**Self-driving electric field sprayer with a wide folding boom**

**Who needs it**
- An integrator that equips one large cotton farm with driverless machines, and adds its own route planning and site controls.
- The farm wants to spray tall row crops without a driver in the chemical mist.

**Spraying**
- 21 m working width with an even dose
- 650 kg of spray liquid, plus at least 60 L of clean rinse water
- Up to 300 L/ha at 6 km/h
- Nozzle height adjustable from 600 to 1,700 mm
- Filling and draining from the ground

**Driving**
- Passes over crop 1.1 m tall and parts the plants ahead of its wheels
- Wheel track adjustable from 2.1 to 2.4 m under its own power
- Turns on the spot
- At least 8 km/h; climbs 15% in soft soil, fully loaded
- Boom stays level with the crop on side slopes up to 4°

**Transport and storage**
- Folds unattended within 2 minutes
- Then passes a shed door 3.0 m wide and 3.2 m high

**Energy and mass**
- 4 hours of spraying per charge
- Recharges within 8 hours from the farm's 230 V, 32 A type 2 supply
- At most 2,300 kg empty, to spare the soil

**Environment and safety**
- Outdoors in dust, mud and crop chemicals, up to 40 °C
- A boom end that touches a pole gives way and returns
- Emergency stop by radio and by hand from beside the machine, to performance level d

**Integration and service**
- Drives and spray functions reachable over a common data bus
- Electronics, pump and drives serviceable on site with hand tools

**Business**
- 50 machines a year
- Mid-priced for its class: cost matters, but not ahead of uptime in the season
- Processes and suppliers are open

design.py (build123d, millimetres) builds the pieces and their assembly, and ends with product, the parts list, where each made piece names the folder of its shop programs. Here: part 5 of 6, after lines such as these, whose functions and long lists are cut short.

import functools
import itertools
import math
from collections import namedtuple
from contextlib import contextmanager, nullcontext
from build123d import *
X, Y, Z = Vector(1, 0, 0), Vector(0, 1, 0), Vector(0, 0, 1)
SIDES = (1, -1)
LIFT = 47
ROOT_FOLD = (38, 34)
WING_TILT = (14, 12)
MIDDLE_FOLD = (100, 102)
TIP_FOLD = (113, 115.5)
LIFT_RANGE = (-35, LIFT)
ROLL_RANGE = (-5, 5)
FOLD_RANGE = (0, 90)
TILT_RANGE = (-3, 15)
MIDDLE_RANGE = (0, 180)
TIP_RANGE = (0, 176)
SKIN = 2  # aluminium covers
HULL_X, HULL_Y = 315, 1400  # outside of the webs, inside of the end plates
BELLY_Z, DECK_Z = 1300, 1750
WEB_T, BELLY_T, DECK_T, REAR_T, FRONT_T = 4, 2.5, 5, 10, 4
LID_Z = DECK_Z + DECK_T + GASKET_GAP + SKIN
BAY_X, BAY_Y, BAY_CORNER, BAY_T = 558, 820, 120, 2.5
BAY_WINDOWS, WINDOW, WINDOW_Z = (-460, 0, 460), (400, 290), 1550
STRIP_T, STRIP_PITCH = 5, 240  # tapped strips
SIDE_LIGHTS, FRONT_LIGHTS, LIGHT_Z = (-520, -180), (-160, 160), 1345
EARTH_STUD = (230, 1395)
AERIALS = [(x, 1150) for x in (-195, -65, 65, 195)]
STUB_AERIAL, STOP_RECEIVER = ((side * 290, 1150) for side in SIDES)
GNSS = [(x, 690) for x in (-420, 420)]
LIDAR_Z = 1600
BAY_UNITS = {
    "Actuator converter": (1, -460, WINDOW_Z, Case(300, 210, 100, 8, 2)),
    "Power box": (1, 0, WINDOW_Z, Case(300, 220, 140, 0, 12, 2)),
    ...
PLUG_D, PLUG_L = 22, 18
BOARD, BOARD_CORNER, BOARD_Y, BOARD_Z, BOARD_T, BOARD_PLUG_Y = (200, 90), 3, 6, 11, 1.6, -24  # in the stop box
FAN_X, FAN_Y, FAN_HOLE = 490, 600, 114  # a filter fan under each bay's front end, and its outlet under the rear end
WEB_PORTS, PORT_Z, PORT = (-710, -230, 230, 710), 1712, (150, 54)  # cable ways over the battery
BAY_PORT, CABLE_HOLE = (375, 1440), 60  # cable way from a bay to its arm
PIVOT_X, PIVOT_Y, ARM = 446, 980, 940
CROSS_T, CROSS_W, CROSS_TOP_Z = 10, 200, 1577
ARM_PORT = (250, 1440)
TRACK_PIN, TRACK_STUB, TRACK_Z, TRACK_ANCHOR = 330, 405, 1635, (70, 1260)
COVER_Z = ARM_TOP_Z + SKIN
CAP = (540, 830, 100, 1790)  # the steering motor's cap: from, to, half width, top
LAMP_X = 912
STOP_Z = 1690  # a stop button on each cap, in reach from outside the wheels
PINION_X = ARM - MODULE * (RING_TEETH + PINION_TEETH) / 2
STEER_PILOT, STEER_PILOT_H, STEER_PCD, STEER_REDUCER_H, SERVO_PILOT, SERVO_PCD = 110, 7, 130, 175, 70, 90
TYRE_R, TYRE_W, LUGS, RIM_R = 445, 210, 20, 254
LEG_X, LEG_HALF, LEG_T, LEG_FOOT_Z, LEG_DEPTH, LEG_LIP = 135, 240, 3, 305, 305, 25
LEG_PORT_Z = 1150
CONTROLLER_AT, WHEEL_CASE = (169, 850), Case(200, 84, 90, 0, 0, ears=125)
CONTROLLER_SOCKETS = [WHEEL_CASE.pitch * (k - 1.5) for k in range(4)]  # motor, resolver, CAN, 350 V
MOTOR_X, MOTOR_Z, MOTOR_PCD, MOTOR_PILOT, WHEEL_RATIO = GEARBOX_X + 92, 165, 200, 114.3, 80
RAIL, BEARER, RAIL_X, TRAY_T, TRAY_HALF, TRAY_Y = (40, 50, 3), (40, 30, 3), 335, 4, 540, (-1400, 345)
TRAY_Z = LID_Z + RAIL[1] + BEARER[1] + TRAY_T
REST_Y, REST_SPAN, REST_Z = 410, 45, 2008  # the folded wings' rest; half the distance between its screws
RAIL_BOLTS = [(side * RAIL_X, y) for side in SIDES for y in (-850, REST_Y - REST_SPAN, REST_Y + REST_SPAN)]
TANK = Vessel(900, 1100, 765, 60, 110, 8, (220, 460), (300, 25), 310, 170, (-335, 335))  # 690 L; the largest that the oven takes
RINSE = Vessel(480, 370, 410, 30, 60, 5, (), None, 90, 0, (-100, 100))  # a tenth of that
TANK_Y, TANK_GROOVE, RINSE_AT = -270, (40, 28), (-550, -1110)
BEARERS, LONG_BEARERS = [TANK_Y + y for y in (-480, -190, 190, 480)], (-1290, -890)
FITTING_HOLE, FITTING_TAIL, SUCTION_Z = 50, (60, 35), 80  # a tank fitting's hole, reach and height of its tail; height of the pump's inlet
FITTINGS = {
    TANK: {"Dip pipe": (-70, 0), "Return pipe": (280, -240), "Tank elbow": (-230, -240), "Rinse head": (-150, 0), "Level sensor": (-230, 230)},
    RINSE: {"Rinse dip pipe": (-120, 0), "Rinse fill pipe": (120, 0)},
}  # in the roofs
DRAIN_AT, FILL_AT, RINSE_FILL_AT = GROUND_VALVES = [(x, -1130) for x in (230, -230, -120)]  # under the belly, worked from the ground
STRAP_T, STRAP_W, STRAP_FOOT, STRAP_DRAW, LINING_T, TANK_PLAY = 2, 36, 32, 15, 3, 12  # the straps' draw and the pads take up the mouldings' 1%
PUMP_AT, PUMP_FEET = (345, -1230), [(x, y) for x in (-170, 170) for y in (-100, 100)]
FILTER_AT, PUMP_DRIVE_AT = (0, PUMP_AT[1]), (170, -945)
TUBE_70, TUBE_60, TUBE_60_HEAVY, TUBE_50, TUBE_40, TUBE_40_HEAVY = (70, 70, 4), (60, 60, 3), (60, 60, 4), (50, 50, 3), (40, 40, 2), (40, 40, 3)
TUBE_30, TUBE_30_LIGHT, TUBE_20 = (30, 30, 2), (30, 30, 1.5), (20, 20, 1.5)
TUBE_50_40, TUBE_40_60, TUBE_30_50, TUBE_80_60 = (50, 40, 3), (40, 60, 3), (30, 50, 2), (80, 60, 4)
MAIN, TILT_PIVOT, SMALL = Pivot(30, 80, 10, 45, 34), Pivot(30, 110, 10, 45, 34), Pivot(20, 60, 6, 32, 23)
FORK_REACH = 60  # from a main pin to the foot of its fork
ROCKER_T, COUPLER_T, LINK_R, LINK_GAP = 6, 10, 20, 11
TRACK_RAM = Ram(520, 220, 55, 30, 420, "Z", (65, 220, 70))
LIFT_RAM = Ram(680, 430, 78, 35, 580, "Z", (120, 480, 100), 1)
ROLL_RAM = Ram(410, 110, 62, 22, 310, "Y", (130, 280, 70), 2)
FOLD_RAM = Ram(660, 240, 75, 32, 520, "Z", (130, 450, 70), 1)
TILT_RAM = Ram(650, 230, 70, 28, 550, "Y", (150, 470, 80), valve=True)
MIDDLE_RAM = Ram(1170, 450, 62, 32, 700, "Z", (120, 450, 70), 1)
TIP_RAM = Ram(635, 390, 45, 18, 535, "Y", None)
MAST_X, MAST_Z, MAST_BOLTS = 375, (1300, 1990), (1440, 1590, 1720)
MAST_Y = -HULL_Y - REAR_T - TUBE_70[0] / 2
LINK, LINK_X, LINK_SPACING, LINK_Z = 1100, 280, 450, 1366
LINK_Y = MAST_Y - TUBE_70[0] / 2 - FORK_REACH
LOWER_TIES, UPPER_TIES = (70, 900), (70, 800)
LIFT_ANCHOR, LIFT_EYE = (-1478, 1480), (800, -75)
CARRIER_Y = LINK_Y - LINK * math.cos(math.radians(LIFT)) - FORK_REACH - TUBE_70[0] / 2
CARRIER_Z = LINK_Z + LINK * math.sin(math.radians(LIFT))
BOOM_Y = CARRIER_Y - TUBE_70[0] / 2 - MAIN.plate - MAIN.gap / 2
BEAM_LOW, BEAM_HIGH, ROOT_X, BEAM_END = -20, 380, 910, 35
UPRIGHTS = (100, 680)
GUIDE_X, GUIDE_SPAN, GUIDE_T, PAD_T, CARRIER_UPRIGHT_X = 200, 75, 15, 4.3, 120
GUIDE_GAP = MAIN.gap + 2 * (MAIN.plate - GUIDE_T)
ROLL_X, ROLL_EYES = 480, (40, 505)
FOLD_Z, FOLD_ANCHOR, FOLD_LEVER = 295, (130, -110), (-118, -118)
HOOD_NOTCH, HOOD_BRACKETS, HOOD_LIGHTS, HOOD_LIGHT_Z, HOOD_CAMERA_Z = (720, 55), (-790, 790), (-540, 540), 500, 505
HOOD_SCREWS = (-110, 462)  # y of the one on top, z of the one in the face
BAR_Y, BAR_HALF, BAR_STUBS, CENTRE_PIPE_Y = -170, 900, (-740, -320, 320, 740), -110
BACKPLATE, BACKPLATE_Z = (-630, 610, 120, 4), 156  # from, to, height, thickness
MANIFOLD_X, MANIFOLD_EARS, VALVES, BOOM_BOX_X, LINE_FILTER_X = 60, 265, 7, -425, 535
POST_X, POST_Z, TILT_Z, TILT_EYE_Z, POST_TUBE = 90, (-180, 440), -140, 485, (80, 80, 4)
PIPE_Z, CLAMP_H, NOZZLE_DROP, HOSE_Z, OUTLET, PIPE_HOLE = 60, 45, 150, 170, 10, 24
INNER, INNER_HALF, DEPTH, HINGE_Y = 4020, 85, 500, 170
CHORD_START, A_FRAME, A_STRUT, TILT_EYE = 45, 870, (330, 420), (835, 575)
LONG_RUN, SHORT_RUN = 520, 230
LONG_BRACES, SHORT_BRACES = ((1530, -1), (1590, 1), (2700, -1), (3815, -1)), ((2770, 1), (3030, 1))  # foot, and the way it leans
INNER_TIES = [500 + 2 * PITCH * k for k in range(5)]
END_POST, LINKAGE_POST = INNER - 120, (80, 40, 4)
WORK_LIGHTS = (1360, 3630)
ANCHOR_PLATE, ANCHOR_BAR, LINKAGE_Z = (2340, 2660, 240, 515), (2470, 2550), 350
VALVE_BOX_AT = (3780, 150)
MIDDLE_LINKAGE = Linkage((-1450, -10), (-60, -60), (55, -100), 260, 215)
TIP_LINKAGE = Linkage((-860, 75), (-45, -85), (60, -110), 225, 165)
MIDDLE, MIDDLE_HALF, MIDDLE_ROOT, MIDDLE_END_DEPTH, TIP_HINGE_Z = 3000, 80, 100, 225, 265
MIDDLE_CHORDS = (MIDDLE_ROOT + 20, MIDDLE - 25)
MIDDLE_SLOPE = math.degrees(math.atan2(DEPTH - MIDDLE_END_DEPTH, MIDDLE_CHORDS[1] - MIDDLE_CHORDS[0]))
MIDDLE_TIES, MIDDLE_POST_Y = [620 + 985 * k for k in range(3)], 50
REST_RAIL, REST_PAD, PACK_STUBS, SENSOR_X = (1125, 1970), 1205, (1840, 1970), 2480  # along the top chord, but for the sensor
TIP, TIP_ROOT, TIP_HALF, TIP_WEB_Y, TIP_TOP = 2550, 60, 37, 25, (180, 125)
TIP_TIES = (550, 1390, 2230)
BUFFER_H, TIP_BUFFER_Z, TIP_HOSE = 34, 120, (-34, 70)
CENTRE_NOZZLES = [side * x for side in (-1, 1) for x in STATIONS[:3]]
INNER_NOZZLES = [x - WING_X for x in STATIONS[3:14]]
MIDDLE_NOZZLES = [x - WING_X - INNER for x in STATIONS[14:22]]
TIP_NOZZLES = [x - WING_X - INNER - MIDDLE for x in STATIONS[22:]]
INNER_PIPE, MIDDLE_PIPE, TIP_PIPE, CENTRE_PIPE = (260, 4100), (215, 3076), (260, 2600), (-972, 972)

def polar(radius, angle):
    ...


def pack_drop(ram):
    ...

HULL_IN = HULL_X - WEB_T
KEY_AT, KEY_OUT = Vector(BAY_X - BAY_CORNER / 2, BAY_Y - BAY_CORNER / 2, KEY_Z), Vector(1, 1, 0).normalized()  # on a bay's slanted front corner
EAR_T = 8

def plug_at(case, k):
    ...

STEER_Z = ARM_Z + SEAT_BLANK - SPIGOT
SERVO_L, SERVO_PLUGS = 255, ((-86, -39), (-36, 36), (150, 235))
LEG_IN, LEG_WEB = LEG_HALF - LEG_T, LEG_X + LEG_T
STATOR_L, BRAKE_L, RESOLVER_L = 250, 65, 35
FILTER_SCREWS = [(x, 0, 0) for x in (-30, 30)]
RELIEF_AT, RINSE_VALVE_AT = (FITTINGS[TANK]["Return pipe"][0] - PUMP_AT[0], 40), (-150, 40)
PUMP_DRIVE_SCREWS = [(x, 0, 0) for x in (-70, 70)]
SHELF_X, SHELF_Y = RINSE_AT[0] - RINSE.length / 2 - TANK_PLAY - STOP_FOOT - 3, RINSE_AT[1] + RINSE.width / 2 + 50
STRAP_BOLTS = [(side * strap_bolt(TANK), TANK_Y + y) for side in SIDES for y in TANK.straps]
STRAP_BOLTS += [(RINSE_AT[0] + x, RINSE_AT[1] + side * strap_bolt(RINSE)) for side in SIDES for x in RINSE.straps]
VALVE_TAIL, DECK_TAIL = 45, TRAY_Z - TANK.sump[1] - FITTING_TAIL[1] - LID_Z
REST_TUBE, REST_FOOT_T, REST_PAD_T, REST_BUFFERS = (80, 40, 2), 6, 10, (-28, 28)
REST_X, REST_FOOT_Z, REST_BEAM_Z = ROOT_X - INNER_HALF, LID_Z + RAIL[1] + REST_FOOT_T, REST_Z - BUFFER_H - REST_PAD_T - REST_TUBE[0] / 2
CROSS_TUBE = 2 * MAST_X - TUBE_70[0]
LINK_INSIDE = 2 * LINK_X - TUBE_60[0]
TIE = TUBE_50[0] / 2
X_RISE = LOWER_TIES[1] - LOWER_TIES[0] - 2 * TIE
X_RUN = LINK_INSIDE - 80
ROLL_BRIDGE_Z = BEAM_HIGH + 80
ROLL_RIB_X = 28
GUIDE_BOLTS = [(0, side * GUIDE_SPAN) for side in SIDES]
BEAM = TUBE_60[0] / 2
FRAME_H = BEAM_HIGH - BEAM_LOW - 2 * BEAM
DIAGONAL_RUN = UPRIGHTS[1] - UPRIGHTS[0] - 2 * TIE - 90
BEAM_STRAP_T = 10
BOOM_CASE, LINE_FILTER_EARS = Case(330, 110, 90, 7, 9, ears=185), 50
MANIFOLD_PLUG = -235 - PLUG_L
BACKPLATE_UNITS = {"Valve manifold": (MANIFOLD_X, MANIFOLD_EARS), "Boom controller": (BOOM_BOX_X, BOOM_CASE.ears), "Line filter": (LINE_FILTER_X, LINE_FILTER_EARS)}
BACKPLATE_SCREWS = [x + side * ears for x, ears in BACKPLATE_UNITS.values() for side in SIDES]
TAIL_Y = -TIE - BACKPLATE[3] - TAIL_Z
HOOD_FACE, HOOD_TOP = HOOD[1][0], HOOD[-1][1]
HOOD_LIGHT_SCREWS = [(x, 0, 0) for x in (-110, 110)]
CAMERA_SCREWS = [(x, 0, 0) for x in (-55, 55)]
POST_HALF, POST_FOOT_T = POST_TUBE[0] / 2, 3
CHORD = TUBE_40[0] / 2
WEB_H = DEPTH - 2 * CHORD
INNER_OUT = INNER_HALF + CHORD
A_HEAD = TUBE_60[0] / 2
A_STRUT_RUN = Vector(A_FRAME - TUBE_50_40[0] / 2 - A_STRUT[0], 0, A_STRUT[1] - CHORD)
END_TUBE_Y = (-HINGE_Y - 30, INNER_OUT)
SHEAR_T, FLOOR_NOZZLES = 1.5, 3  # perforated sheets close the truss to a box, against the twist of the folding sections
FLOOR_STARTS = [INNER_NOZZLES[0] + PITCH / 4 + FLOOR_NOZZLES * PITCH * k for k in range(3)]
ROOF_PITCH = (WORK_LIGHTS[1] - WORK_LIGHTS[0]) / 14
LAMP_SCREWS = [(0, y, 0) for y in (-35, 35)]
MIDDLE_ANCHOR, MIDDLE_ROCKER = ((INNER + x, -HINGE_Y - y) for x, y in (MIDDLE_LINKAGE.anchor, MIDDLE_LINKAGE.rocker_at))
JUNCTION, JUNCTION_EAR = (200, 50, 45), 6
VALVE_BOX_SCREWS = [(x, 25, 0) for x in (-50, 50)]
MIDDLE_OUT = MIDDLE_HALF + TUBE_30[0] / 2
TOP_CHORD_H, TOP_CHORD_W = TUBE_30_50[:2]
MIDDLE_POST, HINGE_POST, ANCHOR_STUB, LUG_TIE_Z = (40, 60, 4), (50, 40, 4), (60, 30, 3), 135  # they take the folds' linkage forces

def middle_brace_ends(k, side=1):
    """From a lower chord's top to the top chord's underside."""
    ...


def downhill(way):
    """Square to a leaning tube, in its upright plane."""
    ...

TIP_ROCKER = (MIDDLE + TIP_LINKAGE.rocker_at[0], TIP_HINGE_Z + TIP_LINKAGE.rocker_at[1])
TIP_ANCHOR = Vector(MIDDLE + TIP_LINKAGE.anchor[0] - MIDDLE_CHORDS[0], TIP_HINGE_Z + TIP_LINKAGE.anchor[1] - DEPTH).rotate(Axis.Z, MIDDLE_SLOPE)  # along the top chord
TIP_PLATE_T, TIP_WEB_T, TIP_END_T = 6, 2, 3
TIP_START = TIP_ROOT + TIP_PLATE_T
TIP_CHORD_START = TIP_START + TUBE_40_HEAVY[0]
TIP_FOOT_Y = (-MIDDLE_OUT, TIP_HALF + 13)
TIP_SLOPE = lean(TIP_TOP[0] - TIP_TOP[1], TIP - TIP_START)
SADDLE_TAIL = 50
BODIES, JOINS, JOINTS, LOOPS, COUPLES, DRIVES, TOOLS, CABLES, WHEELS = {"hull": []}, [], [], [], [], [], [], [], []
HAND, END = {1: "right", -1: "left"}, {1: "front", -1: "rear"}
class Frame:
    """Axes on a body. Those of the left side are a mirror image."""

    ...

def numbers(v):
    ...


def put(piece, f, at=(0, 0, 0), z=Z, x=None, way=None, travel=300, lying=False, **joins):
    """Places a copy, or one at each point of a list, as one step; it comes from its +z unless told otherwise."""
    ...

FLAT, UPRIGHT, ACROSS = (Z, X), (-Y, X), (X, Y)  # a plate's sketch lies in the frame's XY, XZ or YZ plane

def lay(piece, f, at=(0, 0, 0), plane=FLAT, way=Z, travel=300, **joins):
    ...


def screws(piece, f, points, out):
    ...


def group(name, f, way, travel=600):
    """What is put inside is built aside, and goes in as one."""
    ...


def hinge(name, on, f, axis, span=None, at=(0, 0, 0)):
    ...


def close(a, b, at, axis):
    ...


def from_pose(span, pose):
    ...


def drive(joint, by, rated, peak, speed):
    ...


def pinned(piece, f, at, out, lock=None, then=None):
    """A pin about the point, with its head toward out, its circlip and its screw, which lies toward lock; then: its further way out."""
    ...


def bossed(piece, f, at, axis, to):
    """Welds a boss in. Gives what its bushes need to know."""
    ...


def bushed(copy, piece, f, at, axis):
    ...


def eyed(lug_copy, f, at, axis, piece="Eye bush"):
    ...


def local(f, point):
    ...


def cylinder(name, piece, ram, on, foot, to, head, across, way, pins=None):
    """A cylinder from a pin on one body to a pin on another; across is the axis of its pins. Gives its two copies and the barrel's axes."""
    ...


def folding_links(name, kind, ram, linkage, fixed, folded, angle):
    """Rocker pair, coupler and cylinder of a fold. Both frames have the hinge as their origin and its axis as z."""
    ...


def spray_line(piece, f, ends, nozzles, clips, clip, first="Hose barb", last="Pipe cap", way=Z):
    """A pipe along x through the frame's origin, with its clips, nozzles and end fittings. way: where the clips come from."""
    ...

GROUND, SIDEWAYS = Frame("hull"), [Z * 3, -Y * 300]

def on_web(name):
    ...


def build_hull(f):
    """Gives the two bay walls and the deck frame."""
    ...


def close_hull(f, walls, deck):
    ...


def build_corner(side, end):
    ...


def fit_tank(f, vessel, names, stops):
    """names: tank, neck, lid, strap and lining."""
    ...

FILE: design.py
def build_tanks(f):
    with group("tank unit", f, Z, 900):
        rails = put("Tray rail", f, [(side * RAIL_X, TRAY_Y[0], LID_Z + RAIL[1] / 2) for side in SIDES], Y)
        for side, rail in zip(SIDES, rails):
            put("Rail sleeve", f, [(x, y, LID_Z) for x, y in RAIL_BOLTS if x * side > 0], weld=rail)
        level, under = LID_Z + RAIL[1] + BEARER[1] / 2, TRAY_Z - TRAY_T
        short = put("Tray bearer", f, [(-TANK.width / 2, y, level) for y in BEARERS], X, way=Z, weld=rails)
        long = put("Long tray bearer", f, [(SHELF_X + 40, y, level) for y in LONG_BEARERS], X, way=Z, weld=rails)
        tray = lay("Tank tray", f, (0, 0, TRAY_Z - TRAY_T / 2), weld=short + long)
        seats = {TANK: f.moved((0, TANK_Y, TRAY_Z)), RINSE: f.moved((*RINSE_AT, TRAY_Z), Z, 90)}
        ends = {vessel: [g.moved(angle=turn).moved((0, vessel.length / 2 + TANK_PLAY, 0)) for turn in (0, 180)] for vessel, g in seats.items()}
        stops = {vessel: [(g, put("Tank stop", g, weld=tray)) for g in ends[vessel]] for vessel in seats}
        for piece, at, feet in (("Spray pump", PUMP_AT, PUMP_FEET), ("Suction filter", FILTER_AT, FILTER_SCREWS), ("Pump drive", PUMP_DRIVE_AT, PUMP_DRIVE_SCREWS)):
            put(piece, f, (*at, TRAY_Z))
            screws("Cap screw M8x20", f, [(at[0] + p[0], at[1] + p[1], under) for p in feet], -Z)
        fit_tank(seats[TANK], TANK, ("Tank", "Tank neck", "Tank lid", "Tank strap", "Strap lining"), stops[TANK])
        fit_tank(seats[RINSE], RINSE, ("Rinse tank", "Rinse tank neck", "Rinse tank cap", "Rinse tank strap", "Rinse strap lining"), stops[RINSE])
        screws("Cap screw M8x40", f, [(*p, TRAY_Z + STRAP_DRAW + STRAP_T) for p in STRAP_BOLTS], Z)
        screws("Lock nut M8", f, [(*p, under) for p in STRAP_BOLTS], -Z)
    with group("wing rest", f, Z):
        beam = put("Rest beam", f, (10 - REST_X, REST_Y, REST_BEAM_Z), X, Z)
        for side in SIDES:
            g = f.side(side)
            post = put("Rest post", g, (RAIL_X, REST_Y, REST_FOOT_Z), way=-Z, weld=beam)
            lay("Rest foot", g, (RAIL_X, REST_Y, REST_FOOT_Z - REST_FOOT_T / 2), way=-Z, weld=post)
            lay("Rest pad", g, (REST_X, REST_Y, REST_Z - BUFFER_H - REST_PAD_T / 2), weld=beam)
        put("Buffer", f, [(side * REST_X, REST_Y + y, REST_Z - BUFFER_H) for side in SIDES for y in REST_BUFFERS])
    screws("Bolt M10x80", f, [(x, y, REST_FOOT_Z if y > 0 else LID_Z + RAIL[1]) for x, y in RAIL_BOLTS], Z)


def link_forks(f, y, z, toward, to):
    """The fork plates of one link frame, on a cross tube."""
    xs = [side * LINK_X + cheek * (MAIN.gap + MAIN.plate) / 2 for side in SIDES for cheek in SIDES]
    lay("Fork plate", f, [(x, y, z) for x in xs], (X, toward), -toward, weld=to)


def build_link_frame(f, ties):
    """x is across the robot, z along the links."""
    bars = put("Lift link", f, [(side * LINK_X, 0, -BEAM_END) for side in SIDES], Z, Y)
    rungs = [put("Lift tie" if z == LIFT_EYE[0] else "Link tie", f, (-LINK_INSIDE / 2, 0, z), X, way=Y, weld=bars) for z in ties]
    bosses = [bossed(piece, f, (side * LINK_X, 0, z), X * side, bar) for piece, side, bar in zip(("Main boss", "Short main boss"), SIDES, bars) for z in (0, LINK)]
    return rungs, bosses

def build_lift(f):
    with group("mast", f, -Y):
        masts = put("Mast post", f, [(side * MAST_X, MAST_Y, MAST_Z[0]) for side in SIDES])
        for side, mast in zip(SIDES, masts):
            put("Mast sleeve", f, [(side * MAST_X, -HULL_Y - REAR_T, z) for z in MAST_BOLTS], -Y, weld=mast)
        for z in (LINK_Z, LINK_Z + LINK_SPACING):
            cross = put("Cross tube", f, (-CROSS_TUBE / 2, MAST_Y, z), X, way=-Y, weld=masts)
            link_forks(f, LINK_Y, z, Y, cross)
            if z == LINK_Z:
                anchor = lay("Lift anchor", f, plane=ACROSS, way=-Y, weld=cross)
        eyed(anchor, f, (0, *LIFT_ANCHOR), X)
    bolts = [Vector(side * MAST_X, 0, z) for side in SIDES for z in MAST_BOLTS]
    screws("Bolt M12x100", f, [p + Y * (MAST_Y - TUBE_70[0] / 2) for p in bolts], -Y)
    put("Lock nut M12", f, [p - Y * HULL_Y for p in bolts], Y, travel=30)

    along = Vector(0, *polar(1, 180 - LIFT))
    lower, upper = (f.aimed((0, LINK_Y, LINK_Z + z), X, along, f"{which} links") for which, z in (("lower", 0), ("upper", LINK_SPACING)))
    for g, ties in ((lower, LOWER_TIES), (upper, UPPER_TIES)):
        with group(g.body, g, Z):
            rungs, bosses = build_link_frame(g, ties)
            if g is lower:
                for turn in (0, 180):
                    half = g.moved((0, 0, sum(ties) / 2), Y, turn)
                    if not turn:
                        rising = Vector(X_RUN, 0, X_RISE).normalized()
                        brace = put("X brace", half, (-X_RUN / 2, 0, -X_RISE / 2), rising, downhill(rising), Y, weld=rungs)
                    rising = Vector(-X_RUN, 0, X_RISE).normalized()
                    put("X half brace", half, (X_RUN / 2, 0, -X_RISE / 2), rising, downhill(rising), Y, weld=[brace, rungs[turn > 0]])
            else:
                eyed(lay("Lift lug", g, plane=(-X, Z), way=-Y, weld=rungs[1]), g, (0, LIFT_EYE[1], LIFT_EYE[0]), X)
            for seat in bosses:
                bushed(*seat)
        for side in SIDES:
            pinned("Main pin", f, g.point((side * LINK_X, 0, 0)), -X * side, Y, Vector(0, 140, 400) if g is upper else -Z * 400)

    carrier = f.moved((0, CARRIER_Y, CARRIER_Z), body="carrier")
    face = -TUBE_70[0] / 2
    with group("carrier", f, -Y):
        low = put("Cross tube", carrier, (-CROSS_TUBE / 2, 0, 0), X)
        uprights = put("Carrier upright", carrier, [(side * CARRIER_UPRIGHT_X, 0, -face) for side in SIDES], weld=low)
        high = put("Cross tube", carrier, (-CROSS_TUBE / 2, 0, LINK_SPACING), X, way=Z, weld=uprights)
        for z, cross in ((0, low), (LINK_SPACING, high)):
            link_forks(carrier, FORK_REACH - face, z, -Y, cross)
        anchor = lay("Roll anchor", carrier, plane=UPRIGHT, weld=high)
        front = lay("Roll plate", carrier, (0, face - MAIN.plate / 2, 0), UPRIGHT, -Y, weld=high)
        lay("Roll rib", carrier, [(side * ROLL_RIB_X, 0, 0) for side in SIDES], ACROSS, -Z, 100, weld=[high, front])
        bridge = put("Roll bridge", carrier, (-65, BOOM_Y - CARRIER_Y, ROLL_BRIDGE_Z), X, way=-Y, weld=front)
        lay("Roll plate", carrier, (0, face - MAIN.gap - 1.5 * MAIN.plate, 0), UPRIGHT, -Y, weld=bridge)
        guides = lay("Guide plate", carrier, [(side * GUIDE_X, face - GUIDE_T / 2, BEAM_LOW) for side in SIDES], UPRIGHT, -Y, weld=low)
        eyed(anchor, carrier, (ROLL_X, 0, ROLL_EYES[1]), Y)
        for side, guide in zip(SIDES, guides):
            put("Guide pad", carrier, (side * GUIDE_X, face - GUIDE_T, BEAM_LOW), -Y, press=guide)
    for g in (lower, upper):
        for side in SIDES:
            pinned("Main pin", carrier, local(carrier, g.point((side * LINK_X, 0, LINK))), X * side, -Y)
    span = from_pose(LIFT_RANGE, LIFT)
    hinge("lift", f, upper, -X, span)
    hinge("lower links", f, lower, -X, span)
    hinge("carrier", upper, carrier, X, span, (0, FORK_REACH - face, LINK_SPACING))
    close(lower, carrier, (0, 0, LINK), X)
    copies, case = cylinder("lift", "Lift cylinder", LIFT_RAM, f, (0, *LIFT_ANCHOR), upper, (0, LIFT_EYE[1], LIFT_EYE[0]), X, [Y * 50, X * 70, -Z * 560])
    drive("lift", copies, 7700, 8000, 6)
    return carrier, lower, case


def build_centre(carrier):
    f = carrier.moved((0, BOOM_Y - CARRIER_Y, 0), body="centre frame")
    with group("centre frame", f, [-Z * 90, -Y * 400]):
        bottom = put("Bottom beam", f, (-ROOT_X - BEAM_END, 0, BEAM_LOW), X, Z)
        struts, inner = [], []
        for side in SIDES:
            g = f.side(side)
            uprights = put("Frame upright", g, [(x, 0, BEAM_LOW + BEAM) for x in UPRIGHTS], weld=bottom)
            rising = Vector(-DIAGONAL_RUN, 0, FRAME_H).normalized()
            struts += [*uprights, put("Frame diagonal", g, ((sum(UPRIGHTS) + DIAGONAL_RUN) / 2, 0, BEAM_LOW + BEAM), rising, downhill(rising), Y, weld=bottom)]
            inner.append(uprights[0])
        top = put("Top beam", f, (-ROOT_X - BEAM_END, 0, BEAM_HIGH), X, Z, Z, weld=struts)
        seats = [bossed(piece, f, (side * ROOT_X, 0, z), Z, beam) for side in SIDES for piece, z, beam in (("Main boss", BEAM_LOW, bottom), ("Short main boss", BEAM_HIGH, top))]
        seats.append(bossed("Main boss", f, (0, 0, BEAM_HIGH), Y, top))
        for side in SIDES:
            lay("Beam strap", f, (0, 0, BEAM_HIGH + side * (BEAM + BEAM_STRAP_T / 2)), way=Y, weld=top)
        anchor = lay("Fold anchor", f, (0, 0, FOLD_Z), way=-Y, weld=inner)
        back = lay("Backplate", f, (0, -TIE - BACKPLATE[3] / 2, BACKPLATE_Z), UPRIGHT, -Y, weld=inner)
        put("Weld nut M8", f, [(x, -TIE, BACKPLATE_Z) for x in BACKPLATE_SCREWS], Y, weld=back)
        stub = put("Roll stub", f, (ROLL_X, BEAM, BEAM_LOW), Y, weld=bottom)
        eye = (ROLL_X, CARRIER_Y - BOOM_Y, ROLL_EYES[0])
        roll_lug = lay("Cylinder lug", f, eye, UPRIGHT, weld=stub)
        hangers = put("Bar hanger", f, [(x, 0, BEAM_LOW - BEAM) for x in BAR_STUBS], -Z, weld=bottom)
        stubs = [put("Bar stub", f, (x, 20, TILT_Z), -Y, -X, -Z, weld=hanger) for x, hanger in zip(BAR_STUBS, hangers)]
        put("Guard bar", f, (-BAR_HALF, BAR_Y, TILT_Z + (TUBE_30[0] + TUBE_40[0]) / 2), X, way=-Y, weld=stubs)
        put("Hood bracket", f, [(x, 0, 0) for x in HOOD_BRACKETS], weld=top)
        for seat in seats:
            bushed(*seat)
        eyed(anchor, f, [(side * FOLD_ANCHOR[0], FOLD_ANCHOR[1], FOLD_Z) for side in SIDES], Z)
        eyed(roll_lug, f, eye, Y)
    fixed = f.moved(body=carrier.body)
    pinned("Main pin", fixed, (0, 0, BEAM_HIGH), -Y, Z)
    for side in SIDES:
        g = fixed.moved((side * GUIDE_X, -GUIDE_GAP / 2, BEAM_LOW))
        for (_, z), way in zip(GUIDE_BOLTS, (-Y, -Z)):
            put("Guide spacer", g, (0, 0, z), Y, way=way, travel=400)
        with group(f"{HAND[side]} guide", g, [-Y * 12, -Z * 400]):
            guide = lay("Guide plate", g, (0, -GUIDE_T / 2, 0), UPRIGHT)
            put("Guide pad", g, z=Y, press=guide)
        for (_, z), bolt_way, nut_way in zip(GUIDE_BOLTS, ([Y * 200, X * side * 900], [Y * 130, -Z * 700]), (-Y * 300, -Z * 300)):
            put("Bolt M12x120", g, (0, GUIDE_GAP + GUIDE_T, z), Y, way=bolt_way)
            put("Lock nut M12", g, (0, -GUIDE_T, z), -Y, way=[-Y * 22, nut_way])
    line = f.moved((0, CENTRE_PIPE_Y, TILT_Z + PIPE_Z))
    pipe = spray_line("Centre spray pipe", line, CENTRE_PIPE, CENTRE_NOZZLES, BAR_STUBS, "Pipe clip", "Pipe cap")
    put("Inlet saddle", line, (MANIFOLD_X, 0, 0), -Z, way=[Z * 30, -Y * 300], snap=pipe)
    panel = f.aimed((0, -TIE - BACKPLATE[3], BACKPLATE_Z), X, -Y)
    for piece, (x, _) in BACKPLATE_UNITS.items():
        put(piece, panel, (x, 0, 0))
    screws("Cap screw M8x20", panel, [(x, 0, EAR_T) for x in BACKPLATE_SCREWS], Z)
    hinge("boom roll", carrier, f, Y, ROLL_RANGE, (0, 0, BEAM_HIGH))
    copies, case = cylinder("boom roll", "Roll actuator", ROLL_RAM, carrier, (ROLL_X, 0, ROLL_EYES[1]), f, eye, -Y, [-Z * 100, -Y * 300])
    drive("boom roll", copies, 9000, 11500, 2)
    return f, case


def fit_hood(f):
    face = f.aimed((0, HOOD_FACE, 0), X, -Y)
    with group("hood", f, -Y):
        put("Hood", f)
        put("Hood light", face, [(x, HOOD_LIGHT_Z, 0) for x in HOOD_LIGHTS])
        lay("Camera panel", face, (0, HOOD_CAMERA_Z, SKIN / 2))
        put("Camera", face, (0, HOOD_CAMERA_Z, SKIN))
        screws("Cap screw M8x12", face, [(x + u, HOOD_LIGHT_Z, -SKIN) for x in HOOD_LIGHTS for u, _, _ in HOOD_LIGHT_SCREWS] + [(u, HOOD_CAMERA_Z, -SKIN) for u, _, _ in CAMERA_SCREWS], -Z)
    screws("Cover screw", f, [(x, HOOD_FACE, HOOD_SCREWS[1]) for x in HOOD_BRACKETS], -Y)
    screws("Cover screw", f, [(x, HOOD_SCREWS[0], HOOD_TOP) for x in HOOD_BRACKETS], Z)


def build_knuckle(f):
    post = put("Knuckle post", f, (POST_X, 0, POST_Z[0]))
    seat = bossed("Tilt boss", f, (POST_X, 0, TILT_Z), Y, post)
    lever = lay("Fold lever", f, (0, 0, FOLD_Z), weld=post)
    lay("Knuckle fork", f, [(0, 0, z + side * (MAIN.gap + MAIN.plate) / 2) for z in (BEAM_LOW, BEAM_HIGH) for side in SIDES], way=-X, weld=post)
    lay("Post foot", f, (POST_X, 0, POST_Z[0] - POST_FOOT_T / 2), way=-Z, weld=post)
    cap = lay("Post cap", f, (POST_X, 0, POST_Z[1] + 5), weld=post)
    eyed(lay("Cylinder lug", f, (POST_X, 0, TILT_EYE_Z), UPRIGHT, weld=cap), f, (POST_X, 0, TILT_EYE_Z), Y)
    eyed(lever, f, (*FOLD_LEVER, FOLD_Z), Z)
    bushed(*seat)


def build_inner(f):
    ys = [side * INNER_HALF for side in SIDES]
    hinge_tube = put("Hinge tube", f, (INNER, END_TUBE_Y[0], 0), Y)
    chords = put("Inner lower chord", f, [(CHORD_START, y, 0) for y in ys], X, way=-X, weld=hinge_tube)
    lugs = [lay("Root lug", f, (0, side * (TILT_PIVOT.gap + TILT_PIVOT.plate) / 2, 0), UPRIGHT, weld=chord) for side, chord in zip(SIDES, chords)]
    put("Root tie", f, (110, -TILT_PIVOT.gap / 2, 0), Y, way=Z, weld=lugs)
    put("Wing tie", f, [(x, CHORD - INNER_HALF, 0) for x in INNER_TIES], Y, X * f.hand, Z, weld=chords)
    for x in FLOOR_STARTS:
        lay("Truss floor", f, (x, 0, -CHORD - SHEAR_T / 2), way=-Z, weld=chords)
    webs, frame_posts = [], []
    for y, chord in zip(ys, chords):
        frame_posts.append(put("A-frame post", f, (A_FRAME, y, CHORD), weld=chord))
        rising = A_STRUT_RUN.normalized()
        put("A-frame strut", f, (A_STRUT[0], y, CHORD), rising, downhill(rising), Z, weld=[chord, frame_posts[-1]])
        piece, x = ("End post", END_POST) if y > 0 else ("Linkage post", END_POST + CHORD - LINKAGE_POST[0] / 2)
        webs.append([put(piece, f, (x, y, CHORD), weld=chord)])
        for piece, run, braces in (("Long brace", LONG_RUN, LONG_BRACES), ("Short brace", SHORT_RUN, SHORT_BRACES)):
            for foot, toward in braces:
                rising = Vector(toward * run, 0, WEB_H).normalized()
                webs[-1].append(put(piece, f, (foot, y, CHORD), rising, downhill(rising), Y * y, weld=chord))
    head = put("A-frame head", f, (A_FRAME, -INNER_OUT, DEPTH), Y, way=Z, weld=frame_posts)
    tops = [put("Inner top chord", f, (A_FRAME + A_HEAD, y, DEPTH), X, way=Z, weld=[head, *web]) for y, web in zip(ys, webs)]
    top_tube = put("Hinge tube", f, (INNER, END_TUBE_Y[0], DEPTH), Y, way=X, weld=tops)
    lay("Truss roof", f, (WORK_LIGHTS[0] - 2.5 * ROOF_PITCH, 0, DEPTH), weld=tops)
    tilt_lug = lay("Tilt lug", f, plane=UPRIGHT, weld=head)
    plates = [lay("Anchor plate", f, (0, side * (INNER_OUT + 2), 0), UPRIGHT, Y * side, weld=top) for side, top in zip(SIDES, tops)]
    bar = lay("Anchor bar", f, (0, 0, LINKAGE_Z), way=-Y, weld=plates)
    rocker_lug = lay("Middle rocker lug", f, (0, 0, LINKAGE_Z), way=X, weld=webs[1][0])
    lay("Valve box plate", f, (0, -INNER_OUT - 2, 0), UPRIGHT, -Y, weld=[chords[1], webs[1][0]])
    lay("Lamp plate", f, [(x, 0, DEPTH + CHORD + 2) for x in WORK_LIGHTS], weld=tops)
    junction = (WORK_LIGHTS[0], -INNER_HALF, DEPTH - CHORD - STRIP_T)
    lay("Nut strip", f, Vector(junction) + Z * STRIP_T / 2, (Z, Y), -Y, weld=tops[1])
    for seat in [bossed(piece, f, (INNER, -HINGE_Y, z), Z, to) for piece, z, to in (("Hinge boss", 0, hinge_tube), ("Short hinge boss", DEPTH, top_tube))]:
        bushed(*seat)
    eyed(tilt_lug, f, (TILT_EYE[0], 0, TILT_EYE[1]), Y)
    eyed(bar, f, (*MIDDLE_ANCHOR, LINKAGE_Z), Z)
    eyed(rocker_lug, f, (*MIDDLE_ROCKER, LINKAGE_Z), Z, "Link bush")
    put("Junction box", f, junction, -Z, way=-Y)
    screws("Cover screw", f, [Vector(junction) + Vector(side * STRIP_PITCH / 2, 0, -JUNCTION_EAR) for side in SIDES], -Z)
    spray_line("Inner spray pipe", f.moved((0, 0, PIPE_Z)), INNER_PIPE, INNER_NOZZLES, INNER_TIES, "Hose stanchion", way=[Z * 10, X * INNER])
    put("Work light", f, [(x, 0, DEPTH + CHORD + 4) for x in WORK_LIGHTS])
    screws("Cap screw M8x12", f, [(x + u, 0, DEPTH + CHORD) for x in WORK_LIGHTS for _, u, _ in LAMP_SCREWS], -Z)
    x, z = VALVE_BOX_AT
    node = Frame(f.body, f.point((x, -INNER_OUT - 4, z)), [f.way(v) for v in (X * f.hand, Z, -Y)])
    put("Wing node", node)
    put("Cap screw M8x12", node, [Vector(p) - Z * 4 for p in VALVE_BOX_SCREWS], -Z, travel=20)


def build_middle(f):
    """The origin lies on the section's middle line, beside the hinge."""
    ys = [side * MIDDLE_HALF for side in SIDES]
    cheek = (SMALL.gap + SMALL.plate) / 2
    low = put("Middle root tube", f, (MIDDLE_ROOT, -MIDDLE_OUT, 0), Y)
    forks = [lay("Middle fork plate", f, (0, 0, side * cheek), way=Z * side, weld=low) for side in SIDES]
    post = put("Middle root post", f, (MIDDLE_ROOT, MIDDLE_POST_Y, cheek + SMALL.plate / 2), weld=forks[0])
    lay("Middle coupler lug", f, [(0, 0, LINKAGE_Z + side * (LINK_GAP + ROCKER_T) / 2) for side in SIDES], way=-Y, weld=post)
    under = lay("Middle fork plate", f, (0, 0, DEPTH - cheek), weld=post)
    high = put("Middle root tube", f, (MIDDLE_ROOT, -MIDDLE_OUT, DEPTH), Y, way=Z, weld=under)
    lay("Middle fork plate", f, (0, 0, DEPTH + cheek), weld=high)
    chords = put("Middle lower chord", f, [(MIDDLE_CHORDS[0], y, 0) for y in ys], X, weld=low)
    end = put("Middle end tube", f, (MIDDLE, -MIDDLE_OUT, 0), Y, way=X, weld=chords)
    end_post = put("Tip hinge post", f, (MIDDLE, 0, CHORD), weld=end)
    put("Wing tie", f, [(x, CHORD - INNER_HALF, 0) for x in MIDDLE_TIES], Y, X * f.hand, Z, weld=chords)
    lay("Sensor plate", f, (SENSOR_X, 0, TUBE_30[0] / 2 + 2), weld=chords)
    braces = []
    for side, chord in zip(SIDES, chords):
        for k, letter in enumerate("ABCDEF"):
            foot, head = middle_brace_ends(k, side)
            rising = (head - foot).normalized()
            braces.append(put(f"Middle brace {letter}", f, foot, rising, downhill(rising), Y * side, weld=chord))
    slope = f.moved((MIDDLE_CHORDS[0], 0, DEPTH), Y, MIDDLE_SLOPE)
    top = put("Middle top chord", slope, z=X, x=-Z, way=Z.rotate(Axis.Y, -MIDDLE_SLOPE), weld=[high, end_post, *braces])
    put("Rest rail", slope, (REST_RAIL[0], 0, (TOP_CHORD_H + TUBE_50_40[0]) / 2), X, Z, Z, weld=top)
    stubs = [put(piece, slope, (x, -TOP_CHORD_W / 2, 0), -Y, X * f.hand, weld=top) for piece, x in zip(("Pack stub", "Anchor stub"), PACK_STUBS)]
    anchor = lay("Tip anchor lug", slope, (0, -MIDDLE_HALF, 0), UPRIGHT, weld=stubs[1])
    tie = put("Lug tie", f, (MIDDLE, -HINGE_POST[1] / 2, LUG_TIE_Z), -Y, weld=end_post)
    rocker_lug = lay("Tip rocker lug", f, (0, -MIDDLE_HALF, 0), UPRIGHT, -Y, weld=[chords[1], end, tie])
    bushed(*bossed("Hinge boss", f, (MIDDLE, 0, TIP_HINGE_Z), Y, end_post))
    eyed(anchor, slope, (TIP_ANCHOR.X, -MIDDLE_HALF, TIP_ANCHOR.Y), -Y)
    eyed(rocker_lug, f, (TIP_ROCKER[0], -MIDDLE_HALF, TIP_ROCKER[1]), -Y, "Link bush")
    put("Height sensor", f, (SENSOR_X, 38, TUBE_30[0] / 2 + 4), travel=50)
    put("Sensor nut", f, (SENSOR_X, 38, TUBE_30[0] / 2), -Z, travel=60)
    spray_line("Middle spray pipe", f.moved((0, 0, PIPE_Z)), MIDDLE_PIPE, MIDDLE_NOZZLES, MIDDLE_TIES, "Hose stanchion", "Hose elbow", way=SIDEWAYS)
    put("Rest block", slope, (REST_PAD, 0, TOP_CHORD_H / 2 + TUBE_50_40[0]))
    put("Tip power pack", slope, (sum(PACK_STUBS) / 2, -MIDDLE_HALF, -TUBE_30[0] / 2), way=-Y)
    screws("Cap screw M8x20", slope, [(x, -MIDDLE_HALF, wall - height / 2) for x, (_, height, wall) in zip(PACK_STUBS, (TUBE_30, ANCHOR_STUB))], Z)


def build_tip(f):
    """The origin lies under the hinge, level with the lower chords. Gives the end plate."""
    root = lay("Tip root plate", f, (TIP_ROOT + TIP_PLATE_T / 2, 0, 0), ACROSS)
    lay("Tip fork plate", f, [(0, side * (SMALL.gap + SMALL.plate) / 2, TIP_HINGE_Z) for side in SIDES], UPRIGHT, -X, weld=root)
    foot = put("Tip foot tube", f, (TIP_START + CHORD, TIP_FOOT_Y[0], 0), Y, way=X, weld=root)
    lay("Tip coupler lug", f, [(0, -MIDDLE_HALF + side * (LINK_GAP + ROCKER_T) / 2, 0) for side in SIDES], UPRIGHT, weld=foot)
    web = lay("Tip web", f, (0, TIP_WEB_Y + TIP_WEB_T / 2, 0), UPRIGHT, X, weld=[root, foot])
    front = put("Tip lower chord", f, (TIP_CHORD_START, TIP_HALF, 0), X, way=Y, weld=[foot, web])
    ties = put("Tip tie", f, [(x, TUBE_20[0] / 2 - TIP_HALF, 0) for x in TIP_TIES], Y, X * f.hand, -Y, weld=web)
    rear = put("Tip lower chord", f, (TIP_CHORD_START, -TIP_HALF, 0), X, way=-Y, weld=[foot, *ties])
    top = put("Tip top chord", f.moved((TIP_START, TIP_WEB_Y - TUBE_30[0] / 2, TIP_TOP[0]), Y, TIP_SLOPE), z=X, x=-Z, way=Z, weld=[root, web])
    end = lay("Tip end plate", f, (TIP + TIP_END_T / 2, 0, 0), ACROSS, X, weld=[web, front, rear, top])
    put("Guard hoop", f, [(TIP + TIP_END_T, -38, -18), (TIP + TIP_END_T, 38, 98)], X, Z, weld=end)
    put("Buffer", f, (TIP_ROOT, 0, TIP_BUFFER_Z), -X)
    spray_line("Tip spray pipe", f.moved((0, 0, PIPE_Z)), TIP_PIPE, TIP_NOZZLES, TIP_TIES, "Pipe clip", last="End nozzle", way=SIDEWAYS)
    return end


def build_wing(side, centre):
    k, name = SIDES.index(side), HAND[side]
    root = centre.side(side)
    knuckle = root.moved((ROOT_X, 0, 0), Z, ROOT_FOLD[k], f"{name} knuckle")
    inner = knuckle.moved((POST_X, 0, TILT_Z), -Y, WING_TILT[k], f"{name} inner wing")
    elbow = inner.moved((INNER, -HINGE_Y, 0), -Z, MIDDLE_FOLD[k], f"{name} middle wing")
    middle = elbow.moved((0, HINGE_Y, 0))
    wrist = middle.moved((MIDDLE, 0, TIP_HINGE_Z), -Y, TIP_FOLD[k], f"{name} tip wing")
    tip = wrist.moved((0, 0, -TIP_HINGE_Z))

    with group(knuckle.body, knuckle, X):
        build_knuckle(knuckle)
    for z in (BEAM_LOW, BEAM_HIGH):
        pinned("Main pin", knuckle, (0, 0, z), Z, X)
    hinge(f"{name} root fold", root, knuckle, Z, from_pose(FOLD_RANGE, ROOT_FOLD[k]), (0, 0, (BEAM_LOW + BEAM_HIGH) / 2))
    copies, fold = cylinder(f"{name} root fold", "Fold cylinder", FOLD_RAM, root, (*FOLD_ANCHOR, FOLD_Z), knuckle, (*FOLD_LEVER, FOLD_Z), -Z, [Y * 200], -Z)
    drive(f"{name} root fold", copies, 4300, 5600, 5)

    with group(inner.body, inner, X):
        build_inner(inner)
    pinned("Tilt pin", inner, (0, 0, 0), -Y, X)
    hinge(f"{name} tilt", knuckle, inner, -Y, from_pose(TILT_RANGE, WING_TILT[k]))
    copies, tilt = cylinder(f"{name} tilt", "Tilt cylinder", TILT_RAM, knuckle, (POST_X, 0, TILT_EYE_Z), inner, (TILT_EYE[0], 0, TILT_EYE[1]), Y, [Z * 300])
    drive(f"{name} tilt", copies, 10000, 15000, 3)

    with group(middle.body, middle, X):
        build_middle(middle)
    for z, out in ((0, -Z), (DEPTH, Z)):
        pinned("Hinge pin", elbow, (0, 0, z), out, X)
    hinge(f"{name} middle fold", inner, elbow, -Z, from_pose(MIDDLE_RANGE, MIDDLE_FOLD[k]), (0, 0, DEPTH / 2))
    fixed = inner.aimed((INNER, -HINGE_Y, LINKAGE_Z), X, -Z)
    copies, swing = folding_links(f"{name} middle fold", "Middle", MIDDLE_RAM, MIDDLE_LINKAGE, fixed, elbow, MIDDLE_FOLD[k])
    drive(f"{name} middle fold", copies, 1000, 1300, 13)

    with group(tip.body, tip, X):
        end = build_tip(tip)
    pinned("Hinge pin", wrist, (0, 0, 0), Y, X)
    hinge(f"{name} tip fold", middle, wrist, -Y, from_pose(TIP_RANGE, TIP_FOLD[k]))
    fixed = middle.aimed((MIDDLE, -MIDDLE_HALF, TIP_HINGE_Z), X, -Y)
    copies, flip = folding_links(f"{name} tip fold", "Tip", TIP_RAM, TIP_LINKAGE, fixed, wrist, TIP_FOLD[k])
    drive(f"{name} tip fold", copies, 600, 900, 16)
    TOOLS.append({"on": end, "at": numbers(tip.point((TIP, 0, PIPE_Z))), "payload_kg": 1})  # the liquid in its pipe and hose
    return root, knuckle, inner, middle, tip, (fold, tilt, swing, flip)


HULL_SEATS = build_hull(GROUND)
CORNERS = {(side, end): build_corner(side, end) for end in SIDES for side in SIDES}
close_hull(GROUND, *HULL_SEATS)
build_tanks(GROUND)
CARRIER, LOWER_LINKS, LIFT_BARREL = build_lift(GROUND)
CENTRE, ROLL_BARREL = build_centre(CARRIER)
WINGS = {side: build_wing(side, CENTRE) for side in SIDES}
fit_hood(CENTRE)


# ---------------------------------------------------------------- cables and hoses

ORANGE = "#d9661f plastic"
HOSE, FLOOR_Z = 22, BELLY_Z + 16


def cable(d, *runs, finish="black rubber"):
    """A run is (frame, corners) where the cable is tied down, or (frame, point, direction) where it hangs."""
    through = []
    for f, *run in runs:
        if len(run) == 2:
            stations = [run]
        else:
            corners = [Vector(p) for p in run[0]]
            ways = [(b - a).normalized() for a, b in zip(corners, corners[1:])]
            stations = [(corners[0], ways[0])]
            for corner, into, out in zip(corners[1:], ways, ways[1:]):
                reach = 3.2 * d * math.tan(math.radians(into.get_angle(out) / 2))
                stations += [(corner - into * reach, into), (corner + out * reach, out)]
            stations.append((corners[-1], ways[-1]))
        through += [[f.body, numbers(f.point(p)), numbers(f.way(way).normalized())] for p, way in stations]
    CABLES.append({"d": d, "finish": finish, "through": through})


SOCKETS, LANES = {name: itertools.count() for name in BAY_UNITS}, [0] * len(WEB_PORTS)


def from_unit(name, y=None, z=None):
    """From a bay unit's next free socket down to the bay's floor, and along it to y."""
    k = next(SOCKETS[name])
    plug = plug_at(BAY_UNITS[name][-1], k)
    if name == "Stop box":
        plug = Vector(plug.X, BOARD_Y + BOARD_PLUG_Y, plug.Z)
    return along_floor(on_web(name).point(plug), y, z or FLOOR_Z + 13 * (k % 3))


def along_floor(plug, y, z):
    return [plug, Vector(plug.X, plug.Y, z)] + ([Vector(plug.X, y, z)] if y else [])


def lane(port, d):
    """The next free place (y, z) in a cable entry of the webs, which takes two layers."""
    layer, offset = divmod(LANES[port] + d / 2, 110)
    LANES[port] += d + 3
    return WEB_PORTS[port] - 55 + offset, PORT_Z + 8 - 17 * layer


def up(name, way, x):
    """From a bay unit along the floor, up the web, and through its place in an entry to x."""
    corners, (y, z) = from_unit(name, way[0]), way
    return [*corners, Vector(corners[-1].X, y, z), Vector(x, y, z)]


def between(d, a, b, port=None, finish="black rubber"):
    """Joins two units: along a bay's floor, or over the battery."""
    if port is None:
        first, plug = from_unit(a), from_unit(b)[0]
        corners = [*first, Vector(plug.X, plug.Y, first[-1].Z), plug]
    else:
        way = lane(port, d)
        corners = up(a, way, 0)[:-1] + up(b, way, 0)[-2::-1]
    cable(d, (GROUND, corners), finish=finish)


def wire_hull():
    for d, unit, x, finish in ((22, "Power box", 20, ORANGE), (6, "Computer", -30, "black rubber")):
        way = lane(2, d)
        cable(d, (GROUND, [*up(unit, way, x), (x, 60, way[1])]), finish=finish)
    between(10, "Power box", "Actuator converter", finish=ORANGE)
    between(8, "Auxiliary converter", "Power box", 0, ORANGE)
    between(10, "Charger", "Power box", 1, ORANGE)
    between(14, "Actuator converter", "Fuse box")
    between(10, "Auxiliary converter", "Fuse box", 1)
    between(8, "Stop box", "Fuse box", 1)
    between(6, "Stop box", "Power box", 1)
    between(7, "Fuse box", "Computer", 2)
    for unit in ("Fuse box", "Power box"):
        between(6, unit, "Computer", 2)
    for unit in ("Stop box", "Charger"):
        between(6, unit, "Computer")

    for side, unit, d, depth in ((1, "Power box", 6, 40), (-1, "Charger", 12, 70 + BAY_T)):
        at, out = (GROUND.side(side).way(v) for v in (KEY_AT, KEY_OUT))
        plug = from_unit(unit)[0]
        turn = at - out * (at.X - plug.X) / out.X
        cable(d, (GROUND, [*along_floor(plug, turn.Y, LIGHT_Z), turn, at - out * depth]))
        cable(6, (GROUND, [*from_unit(unit, EARTH_STUD[0], EARTH_STUD[1] - 15), (side * (HULL_IN + 20), *EARTH_STUD)]), finish="#8fb41e plastic")

    fan = (FAN_X - FAN_HOLE / 2, FAN_Y - 45, BELLY_Z + 20)
    for k, (x, y, z) in enumerate([*[(BAY_X, y, LIGHT_Z) for y in SIDE_LIGHTS], fan]):
        cable(6, (GROUND, from_unit("Fuse box", y, z) + [(x, y, z)]))
        way, down = lane(1 + (y > 0), 6), -HULL_X - 60 - 10 * k
        cable(6, (GROUND, up("Fuse box", way, down) + [(down, way[0], z), (down, y, z), (-x, y, z)]))
    drop, nose = PIVOT_Y + CROSS_W / 2 + 30, HULL_Y + FRONT_T
    for unit, x, z in [("Fuse box", x, LIGHT_Z) for x in FRONT_LIGHTS] + [("Computer", 0, LIDAR_Z - 10)]:
        way = lane(3, 6)
        cable(6, (GROUND, up(unit, way, x) + [(x, drop, way[1]), (x, drop, z), (x, nose, z)]))

    _, middle, _, case = BAY_UNITS["Computer"]
    stud = LID_Z - 20
    for k, (x, y) in enumerate([*AERIALS, STUB_AERIAL, *GNSS]):
        socket, (over, level) = Vector(-HULL_X - 25 - 8 * k, middle + 20 * k, WINDOW_Z + case.height / 2), lane(3, 5)
        if (x, y) in GNSS:
            over, level = (y, PORT_Z - 17)
        cable(5, (GROUND, [socket, (socket.X, socket.Y, level), (socket.X, over, level), (x, over, level), *[(x, y, level)] * (over != y), (x, y, stud)]))
    (x, y), way = STOP_RECEIVER, lane(3, 7)
    cable(7, (GROUND, up("Stop box", way, x) + [(x, y - 80, way[1]), (x, y - 40, PORT_Z - 17), (x, y, PORT_Z - 17), (x, y, stud)]))


def wire_corner(side, end):
    arm, leg, barrel = CORNERS[side, end]
    near, port = -side * end, 3 if end > 0 else 0
    plugs, bottom = PINION_X + SERVO_PLUGS[0][0] + 12, STEER_Z + STEER_REDUCER_H + SERVO_PLUGS[2][0]
    case_y, face, front = CONTROLLER_AT[0], LEG_WEB + WHEEL_CASE.depth + PLUG_L, LEG_DEPTH - 10
    motor, resolver, data, power = (CONTROLLER_AT[1] + z for z in CONTROLLER_SOCKETS)
    flange_z = TYRE_R + MOTOR_Z
    brake_z, tail_z = flange_z + STATOR_L + BRAKE_L / 2, flange_z + STATOR_L + BRAKE_L + RESOLVER_L
    feeds = (
        ("Power box", 14, 11, [(front, 11, LEG_PORT_Z), (front, case_y, LEG_PORT_Z), (front, case_y, power), (face, case_y, power)]),
        ("Computer", 8, -2, [(front + 20, -2, LEG_PORT_Z), (front + 20, case_y, LEG_PORT_Z), (front + 20, case_y, data), (face, case_y, data)]),
        ("Stop box", 8, -12, [(MOTOR_X, -12, LEG_PORT_Z), (MOTOR_X, -120, LEG_PORT_Z), (MOTOR_X, -120, brake_z), (MOTOR_X, -70, brake_z)]),
    )
    for unit, d, off, in_leg in feeds:
        x, z, out, socket = side * BAY_PORT[0], BAY_PORT[1] + off, end * (BAY_Y + 48), near * (18 + off)
        corners = up(unit, lane(port, d), x) if BAY_UNITS[unit][0] != side else from_unit(unit, WEB_PORTS[port])
        cable(
            d,
            (GROUND, [*corners, (x, corners[-1].Y, z), (x, out, z), (side * (PIVOT_X + 10), out, z)]),
            (arm, (ARM_PORT[0] - 70, near * 190, z - 30), X),
            (arm, [(ARM_PORT[0], near * 110, z), (ARM_PORT[0], socket, z), (plugs, socket, z), (plugs, socket, bottom)]),
        )
        socket, level, beside = -near * (18 - off), 1475 + off, -near * 80
        cable(
            d,
            (arm, [(plugs, socket, bottom), (plugs, socket, level + 50), (PINION_X - 45, beside, level), (PINION_X + 45, beside, level), (ARM, off, level), (ARM, off, level - 60)]),
            (leg, [(0, off, LEG_PORT_Z + 50), (0, off, LEG_PORT_Z), *in_leg]),
        )
    cable(5, (arm, [(LAMP_X, 0, COVER_Z - 20), (LAMP_X, 0, 1505), (PINION_X + 70, 15, 1505), (PINION_X + 70, 15, 1730), (PINION_X + 33, 15, 1730)]))
    cable(6, (arm, [(CAP[1] - 40, 0, STOP_Z), (PINION_X + 40, 0, STOP_Z)]))
    cable(12, (leg, [(face, case_y, motor), (front, case_y, motor), (front, case_y, 700), (MOTOR_X + 15, 100, 700), (MOTOR_X + 15, 100, flange_z + 150)]), finish=ORANGE)
    cable(6, (leg, [(face, case_y, resolver), (face + 30, case_y, resolver), (face + 30, 130, resolver), (face + 30, 130, tail_z + 30), (MOTOR_X, 0, tail_z + 30), (MOTOR_X, 0, tail_z)]))

    way, x = lane(port, 8), side * (TRACK_ANCHOR[0] + 10)
    cable(8, (GROUND, [*up("Fuse box", way, x), (x, end * 1130, way[1])]), pack_plug(barrel, TRACK_RAM))


def pack_plug(barrel, ram):
    """The socket in the near end of a cylinder's motor pack."""
    return barrel, (ram.pack[0], 0, pack_drop(ram)), X


def to_rear(unit, d, x, y):
    """Out through the rear plate."""
    way = lane(0, d)
    return [*up(unit, way, x), Vector(x, y, way[1])]

def from_boom_box(k, z=30, y=-150):
    """From a plug of the boom controller into the bundle behind the bottom beam."""
    plug = plug_at(BOOM_CASE, k)
    x, near = BOOM_BOX_X + plug.X, -TIE - BACKPLATE[3] - plug.Z
    return [(x, near, BACKPLATE_Z + plug.Y), (x, near, z), (x, y, z)]


def lift_loop(k):
    """The kth line of the bundle that runs up the right lower link and hangs under the centre frame's right end."""
    x = LINK_X + 75 + 26 * k
    return [
        (LOWER_LINKS, [(x, -20, 330), (x, -20, 720)]),
        (CENTRE, (620 + 20 * k, 170, -195 - 26 * k), (1, -0.7, -0.35)),
        (CENTRE, (830, -70, -280 - 22 * k), (1, -1, -0.1)),
        (CENTRE, (945 + 22 * k, -225, -140), (0, -0.1, 1)),
        (CENTRE, (830 + 10 * k, -225, 10 + 24 * k), (-1, 0.2, 0.2)),
    ]


def from_roof(piece):
    """The tail of a fitting in the main tank's roof."""
    (x, y), (reach, tail) = FITTINGS[TANK][piece], FITTING_TAIL
    return Vector(x, TANK_Y + y - reach, TRAY_Z + TANK.height + tail)


def plumb():
    """Tank and rinse tank to the three-way valve; filter to pump; relief valve back to the tank, which it stirs; rinsing, draining and filling."""
    z, (x, y), (reach, tail), top = TRAY_Z + SUCTION_Z, FILTER_AT, FITTING_TAIL, TRAY_Z + 225
    suction, back, fill, head = map(from_roof, ("Dip pipe", "Return pipe", "Tank elbow", "Rinse head"))
    rinse = Vector(RINSE_AT[0] + reach, RINSE_AT[1] + FITTINGS[RINSE]["Rinse dip pipe"][0], TRAY_Z + RINSE.height + tail)
    cable(40, (GROUND, [suction, (suction.X, y + 230, suction.Z), (x, y + 230, z), (x, y + 95, z)]))
    cable(40, (GROUND, [rinse, (x - 230, y, rinse.Z), (x - 230, y, z), (x - 95, y, z)]))
    cable(40, (GROUND, [(x + 95, y, z), (PUMP_AT[0] - 215, y, z)]))
    cable(40, (GROUND, [(back.X, y + RELIEF_AT[1], top), (back.X, y + RELIEF_AT[1], back.Z), back]))
    valve = Vector(PUMP_AT) + Vector(RINSE_VALVE_AT)
    cable(HOSE, (GROUND, [valve + Z * top, valve + Z * head.Z, (head.X, valve.Y, head.Z), head]))
    valve_z, low = BELLY_Z - BELLY_T + VALVE_TAIL, LID_Z + DECK_TAIL
    cable(40, (GROUND, [(*FILL_AT, valve_z), (*FILL_AT, fill.Z), fill]))
    clean = Vector(rinse.X, RINSE_AT[1] + FITTINGS[RINSE]["Rinse fill pipe"][0], rinse.Z)
    cable(40, (GROUND, [(*RINSE_FILL_AT, valve_z), (*RINSE_FILL_AT, TRAY_Z + 110), (RINSE_FILL_AT[0], clean.Y, clean.Z), clean]))
    cable(40, (GROUND, [(0, TANK_Y - reach, low), (0, TANK_Y - 220, low), (DRAIN_AT[0], DRAIN_AT[1] + 220, low), (DRAIN_AT[0], DRAIN_AT[1] + reach, low)]))
    cable(40, (GROUND, [(*DRAIN_AT, LID_Z - VALVE_TAIL), (*DRAIN_AT, valve_z)]))

    # Pump to boom
    x, tail = PUMP_AT[0] - 100, (TAIL_Y, BACKPLATE_Z)
    cable(
        30,
        (GROUND, [(x, y, top), (x, y, top + 120), (450, -1530, top + 120), (450, -1530, 1750)]),
        *lift_loop(2),
        (CENTRE, (LINE_FILTER_X + 150, tail[0] - 25, tail[1] - 15), (-1, 0.4, 0.25)),
        (CENTRE, (LINE_FILTER_X + 36, *tail), -X),
    )
    cable(30, (CENTRE, [(LINE_FILTER_X - 36, *tail), (MANIFOLD_X + 255, *tail)]))
    cable(HOSE, (CENTRE, (MANIFOLD_X, TAIL_Y, BACKPLATE_Z - 55), -Z), (CENTRE, (MANIFOLD_X, CENTRE_PIPE_Y, TILT_Z + PIPE_Z + SADDLE_TAIL), -Z))


def wire_implement():
    corners = to_rear("Fuse box", 10, -45, -1450)
    cable(10, (GROUND, corners + [(-215, -1450, corners[-1].Z), (-215, -1450, 1600)]), (LIFT_BARREL, (140, 0, pack_drop(LIFT_RAM) - LIFT_RAM.pack[2] / 2), Z))
    (x, y), top, motor = PUMP_DRIVE_AT, TRAY_Z + 180, (PUMP_AT[0] + 120, PUMP_AT[1])
    corners = to_rear("Fuse box", 12, -18, -1510)
    cable(12, (GROUND, corners + [(110, -1510, corners[-1].Z), (110, -1510, top + 80), (110, y, top + 80), (110, y, top)]))
    cable(12, (GROUND, [(x + 50, y, top), (x + 50, y, top + 90), (*motor, top + 90), (*motor, TRAY_Z + 193)]))
    sensor, roof = from_roof("Level sensor") + Y * (FITTING_TAIL[0] - 20), TRAY_Z + TANK.height + 12
    edge = Vector(-320, TANK_Y - TANK.length / 2 - 15, roof)
    cable(5, (GROUND, [sensor, sensor - Y * 40, (edge.X, sensor.Y - 130, roof), edge, (edge.X, edge.Y, top + 40), (x, edge.Y, top + 40), (x, y, top + 40), (x, y, top)]))

    ends = ([(600, -200, 30), (0, -200, 30), (0, -175, 150), (0, -175, HOOD_CAMERA_Z), (0, HOOD_FACE, HOOD_CAMERA_Z)], [(600, -185, 25), *from_boom_box(8, 25, -185)[::-1]])
    for k, (unit, d, last) in enumerate(zip(("Computer", "Fuse box"), (8, 16), ends)):
        x, y = LINK_X + 75 + 26 * k, -1500 - 22 * k
        corners = to_rear(unit, d, 45 - 30 * k, y)
        cable(d, (GROUND, [*corners, (x, y, corners[-1].Z), (x, y - 70, PORT_Z - 40)]), *lift_loop(k), (CENTRE, last))

    plug = from_boom_box(2)[0]
    x, y = MANIFOLD_X + MANIFOLD_PLUG, plug[1]
    cable(6, (CENTRE, [plug, (*plug[:2], 62), (plug[0], y - 40, 62), (x - 30, y - 40, 62), (x - 30, y, 62), (x - 30, y, BACKPLATE_Z), (x, y, BACKPLATE_Z)]))

    y, (start, _, d) = CARRIER_Y - BOOM_Y, ROLL_RAM.pack
    cable(8, (CENTRE, from_boom_box(7, 48) + [(745, -150, 48), (745, y, 48), (745, y, 220)]), (ROLL_BARREL, (start + 40, 0, pack_drop(ROLL_RAM) - d / 2), Z))
    top = BACKPLATE_Z + BOOM_CASE.height / 2
    for k, x in enumerate(HOOD_LIGHTS):
        near, z = BOOM_BOX_X + 20 * k, HOOD_LIGHT_Z
        cable(6, (CENTRE, [(near, -70, top), (near, -70, top + 25), (near, -190, top + 25), (near, -190, z), (x, -190, z), (x, HOOD_FACE, z)]))
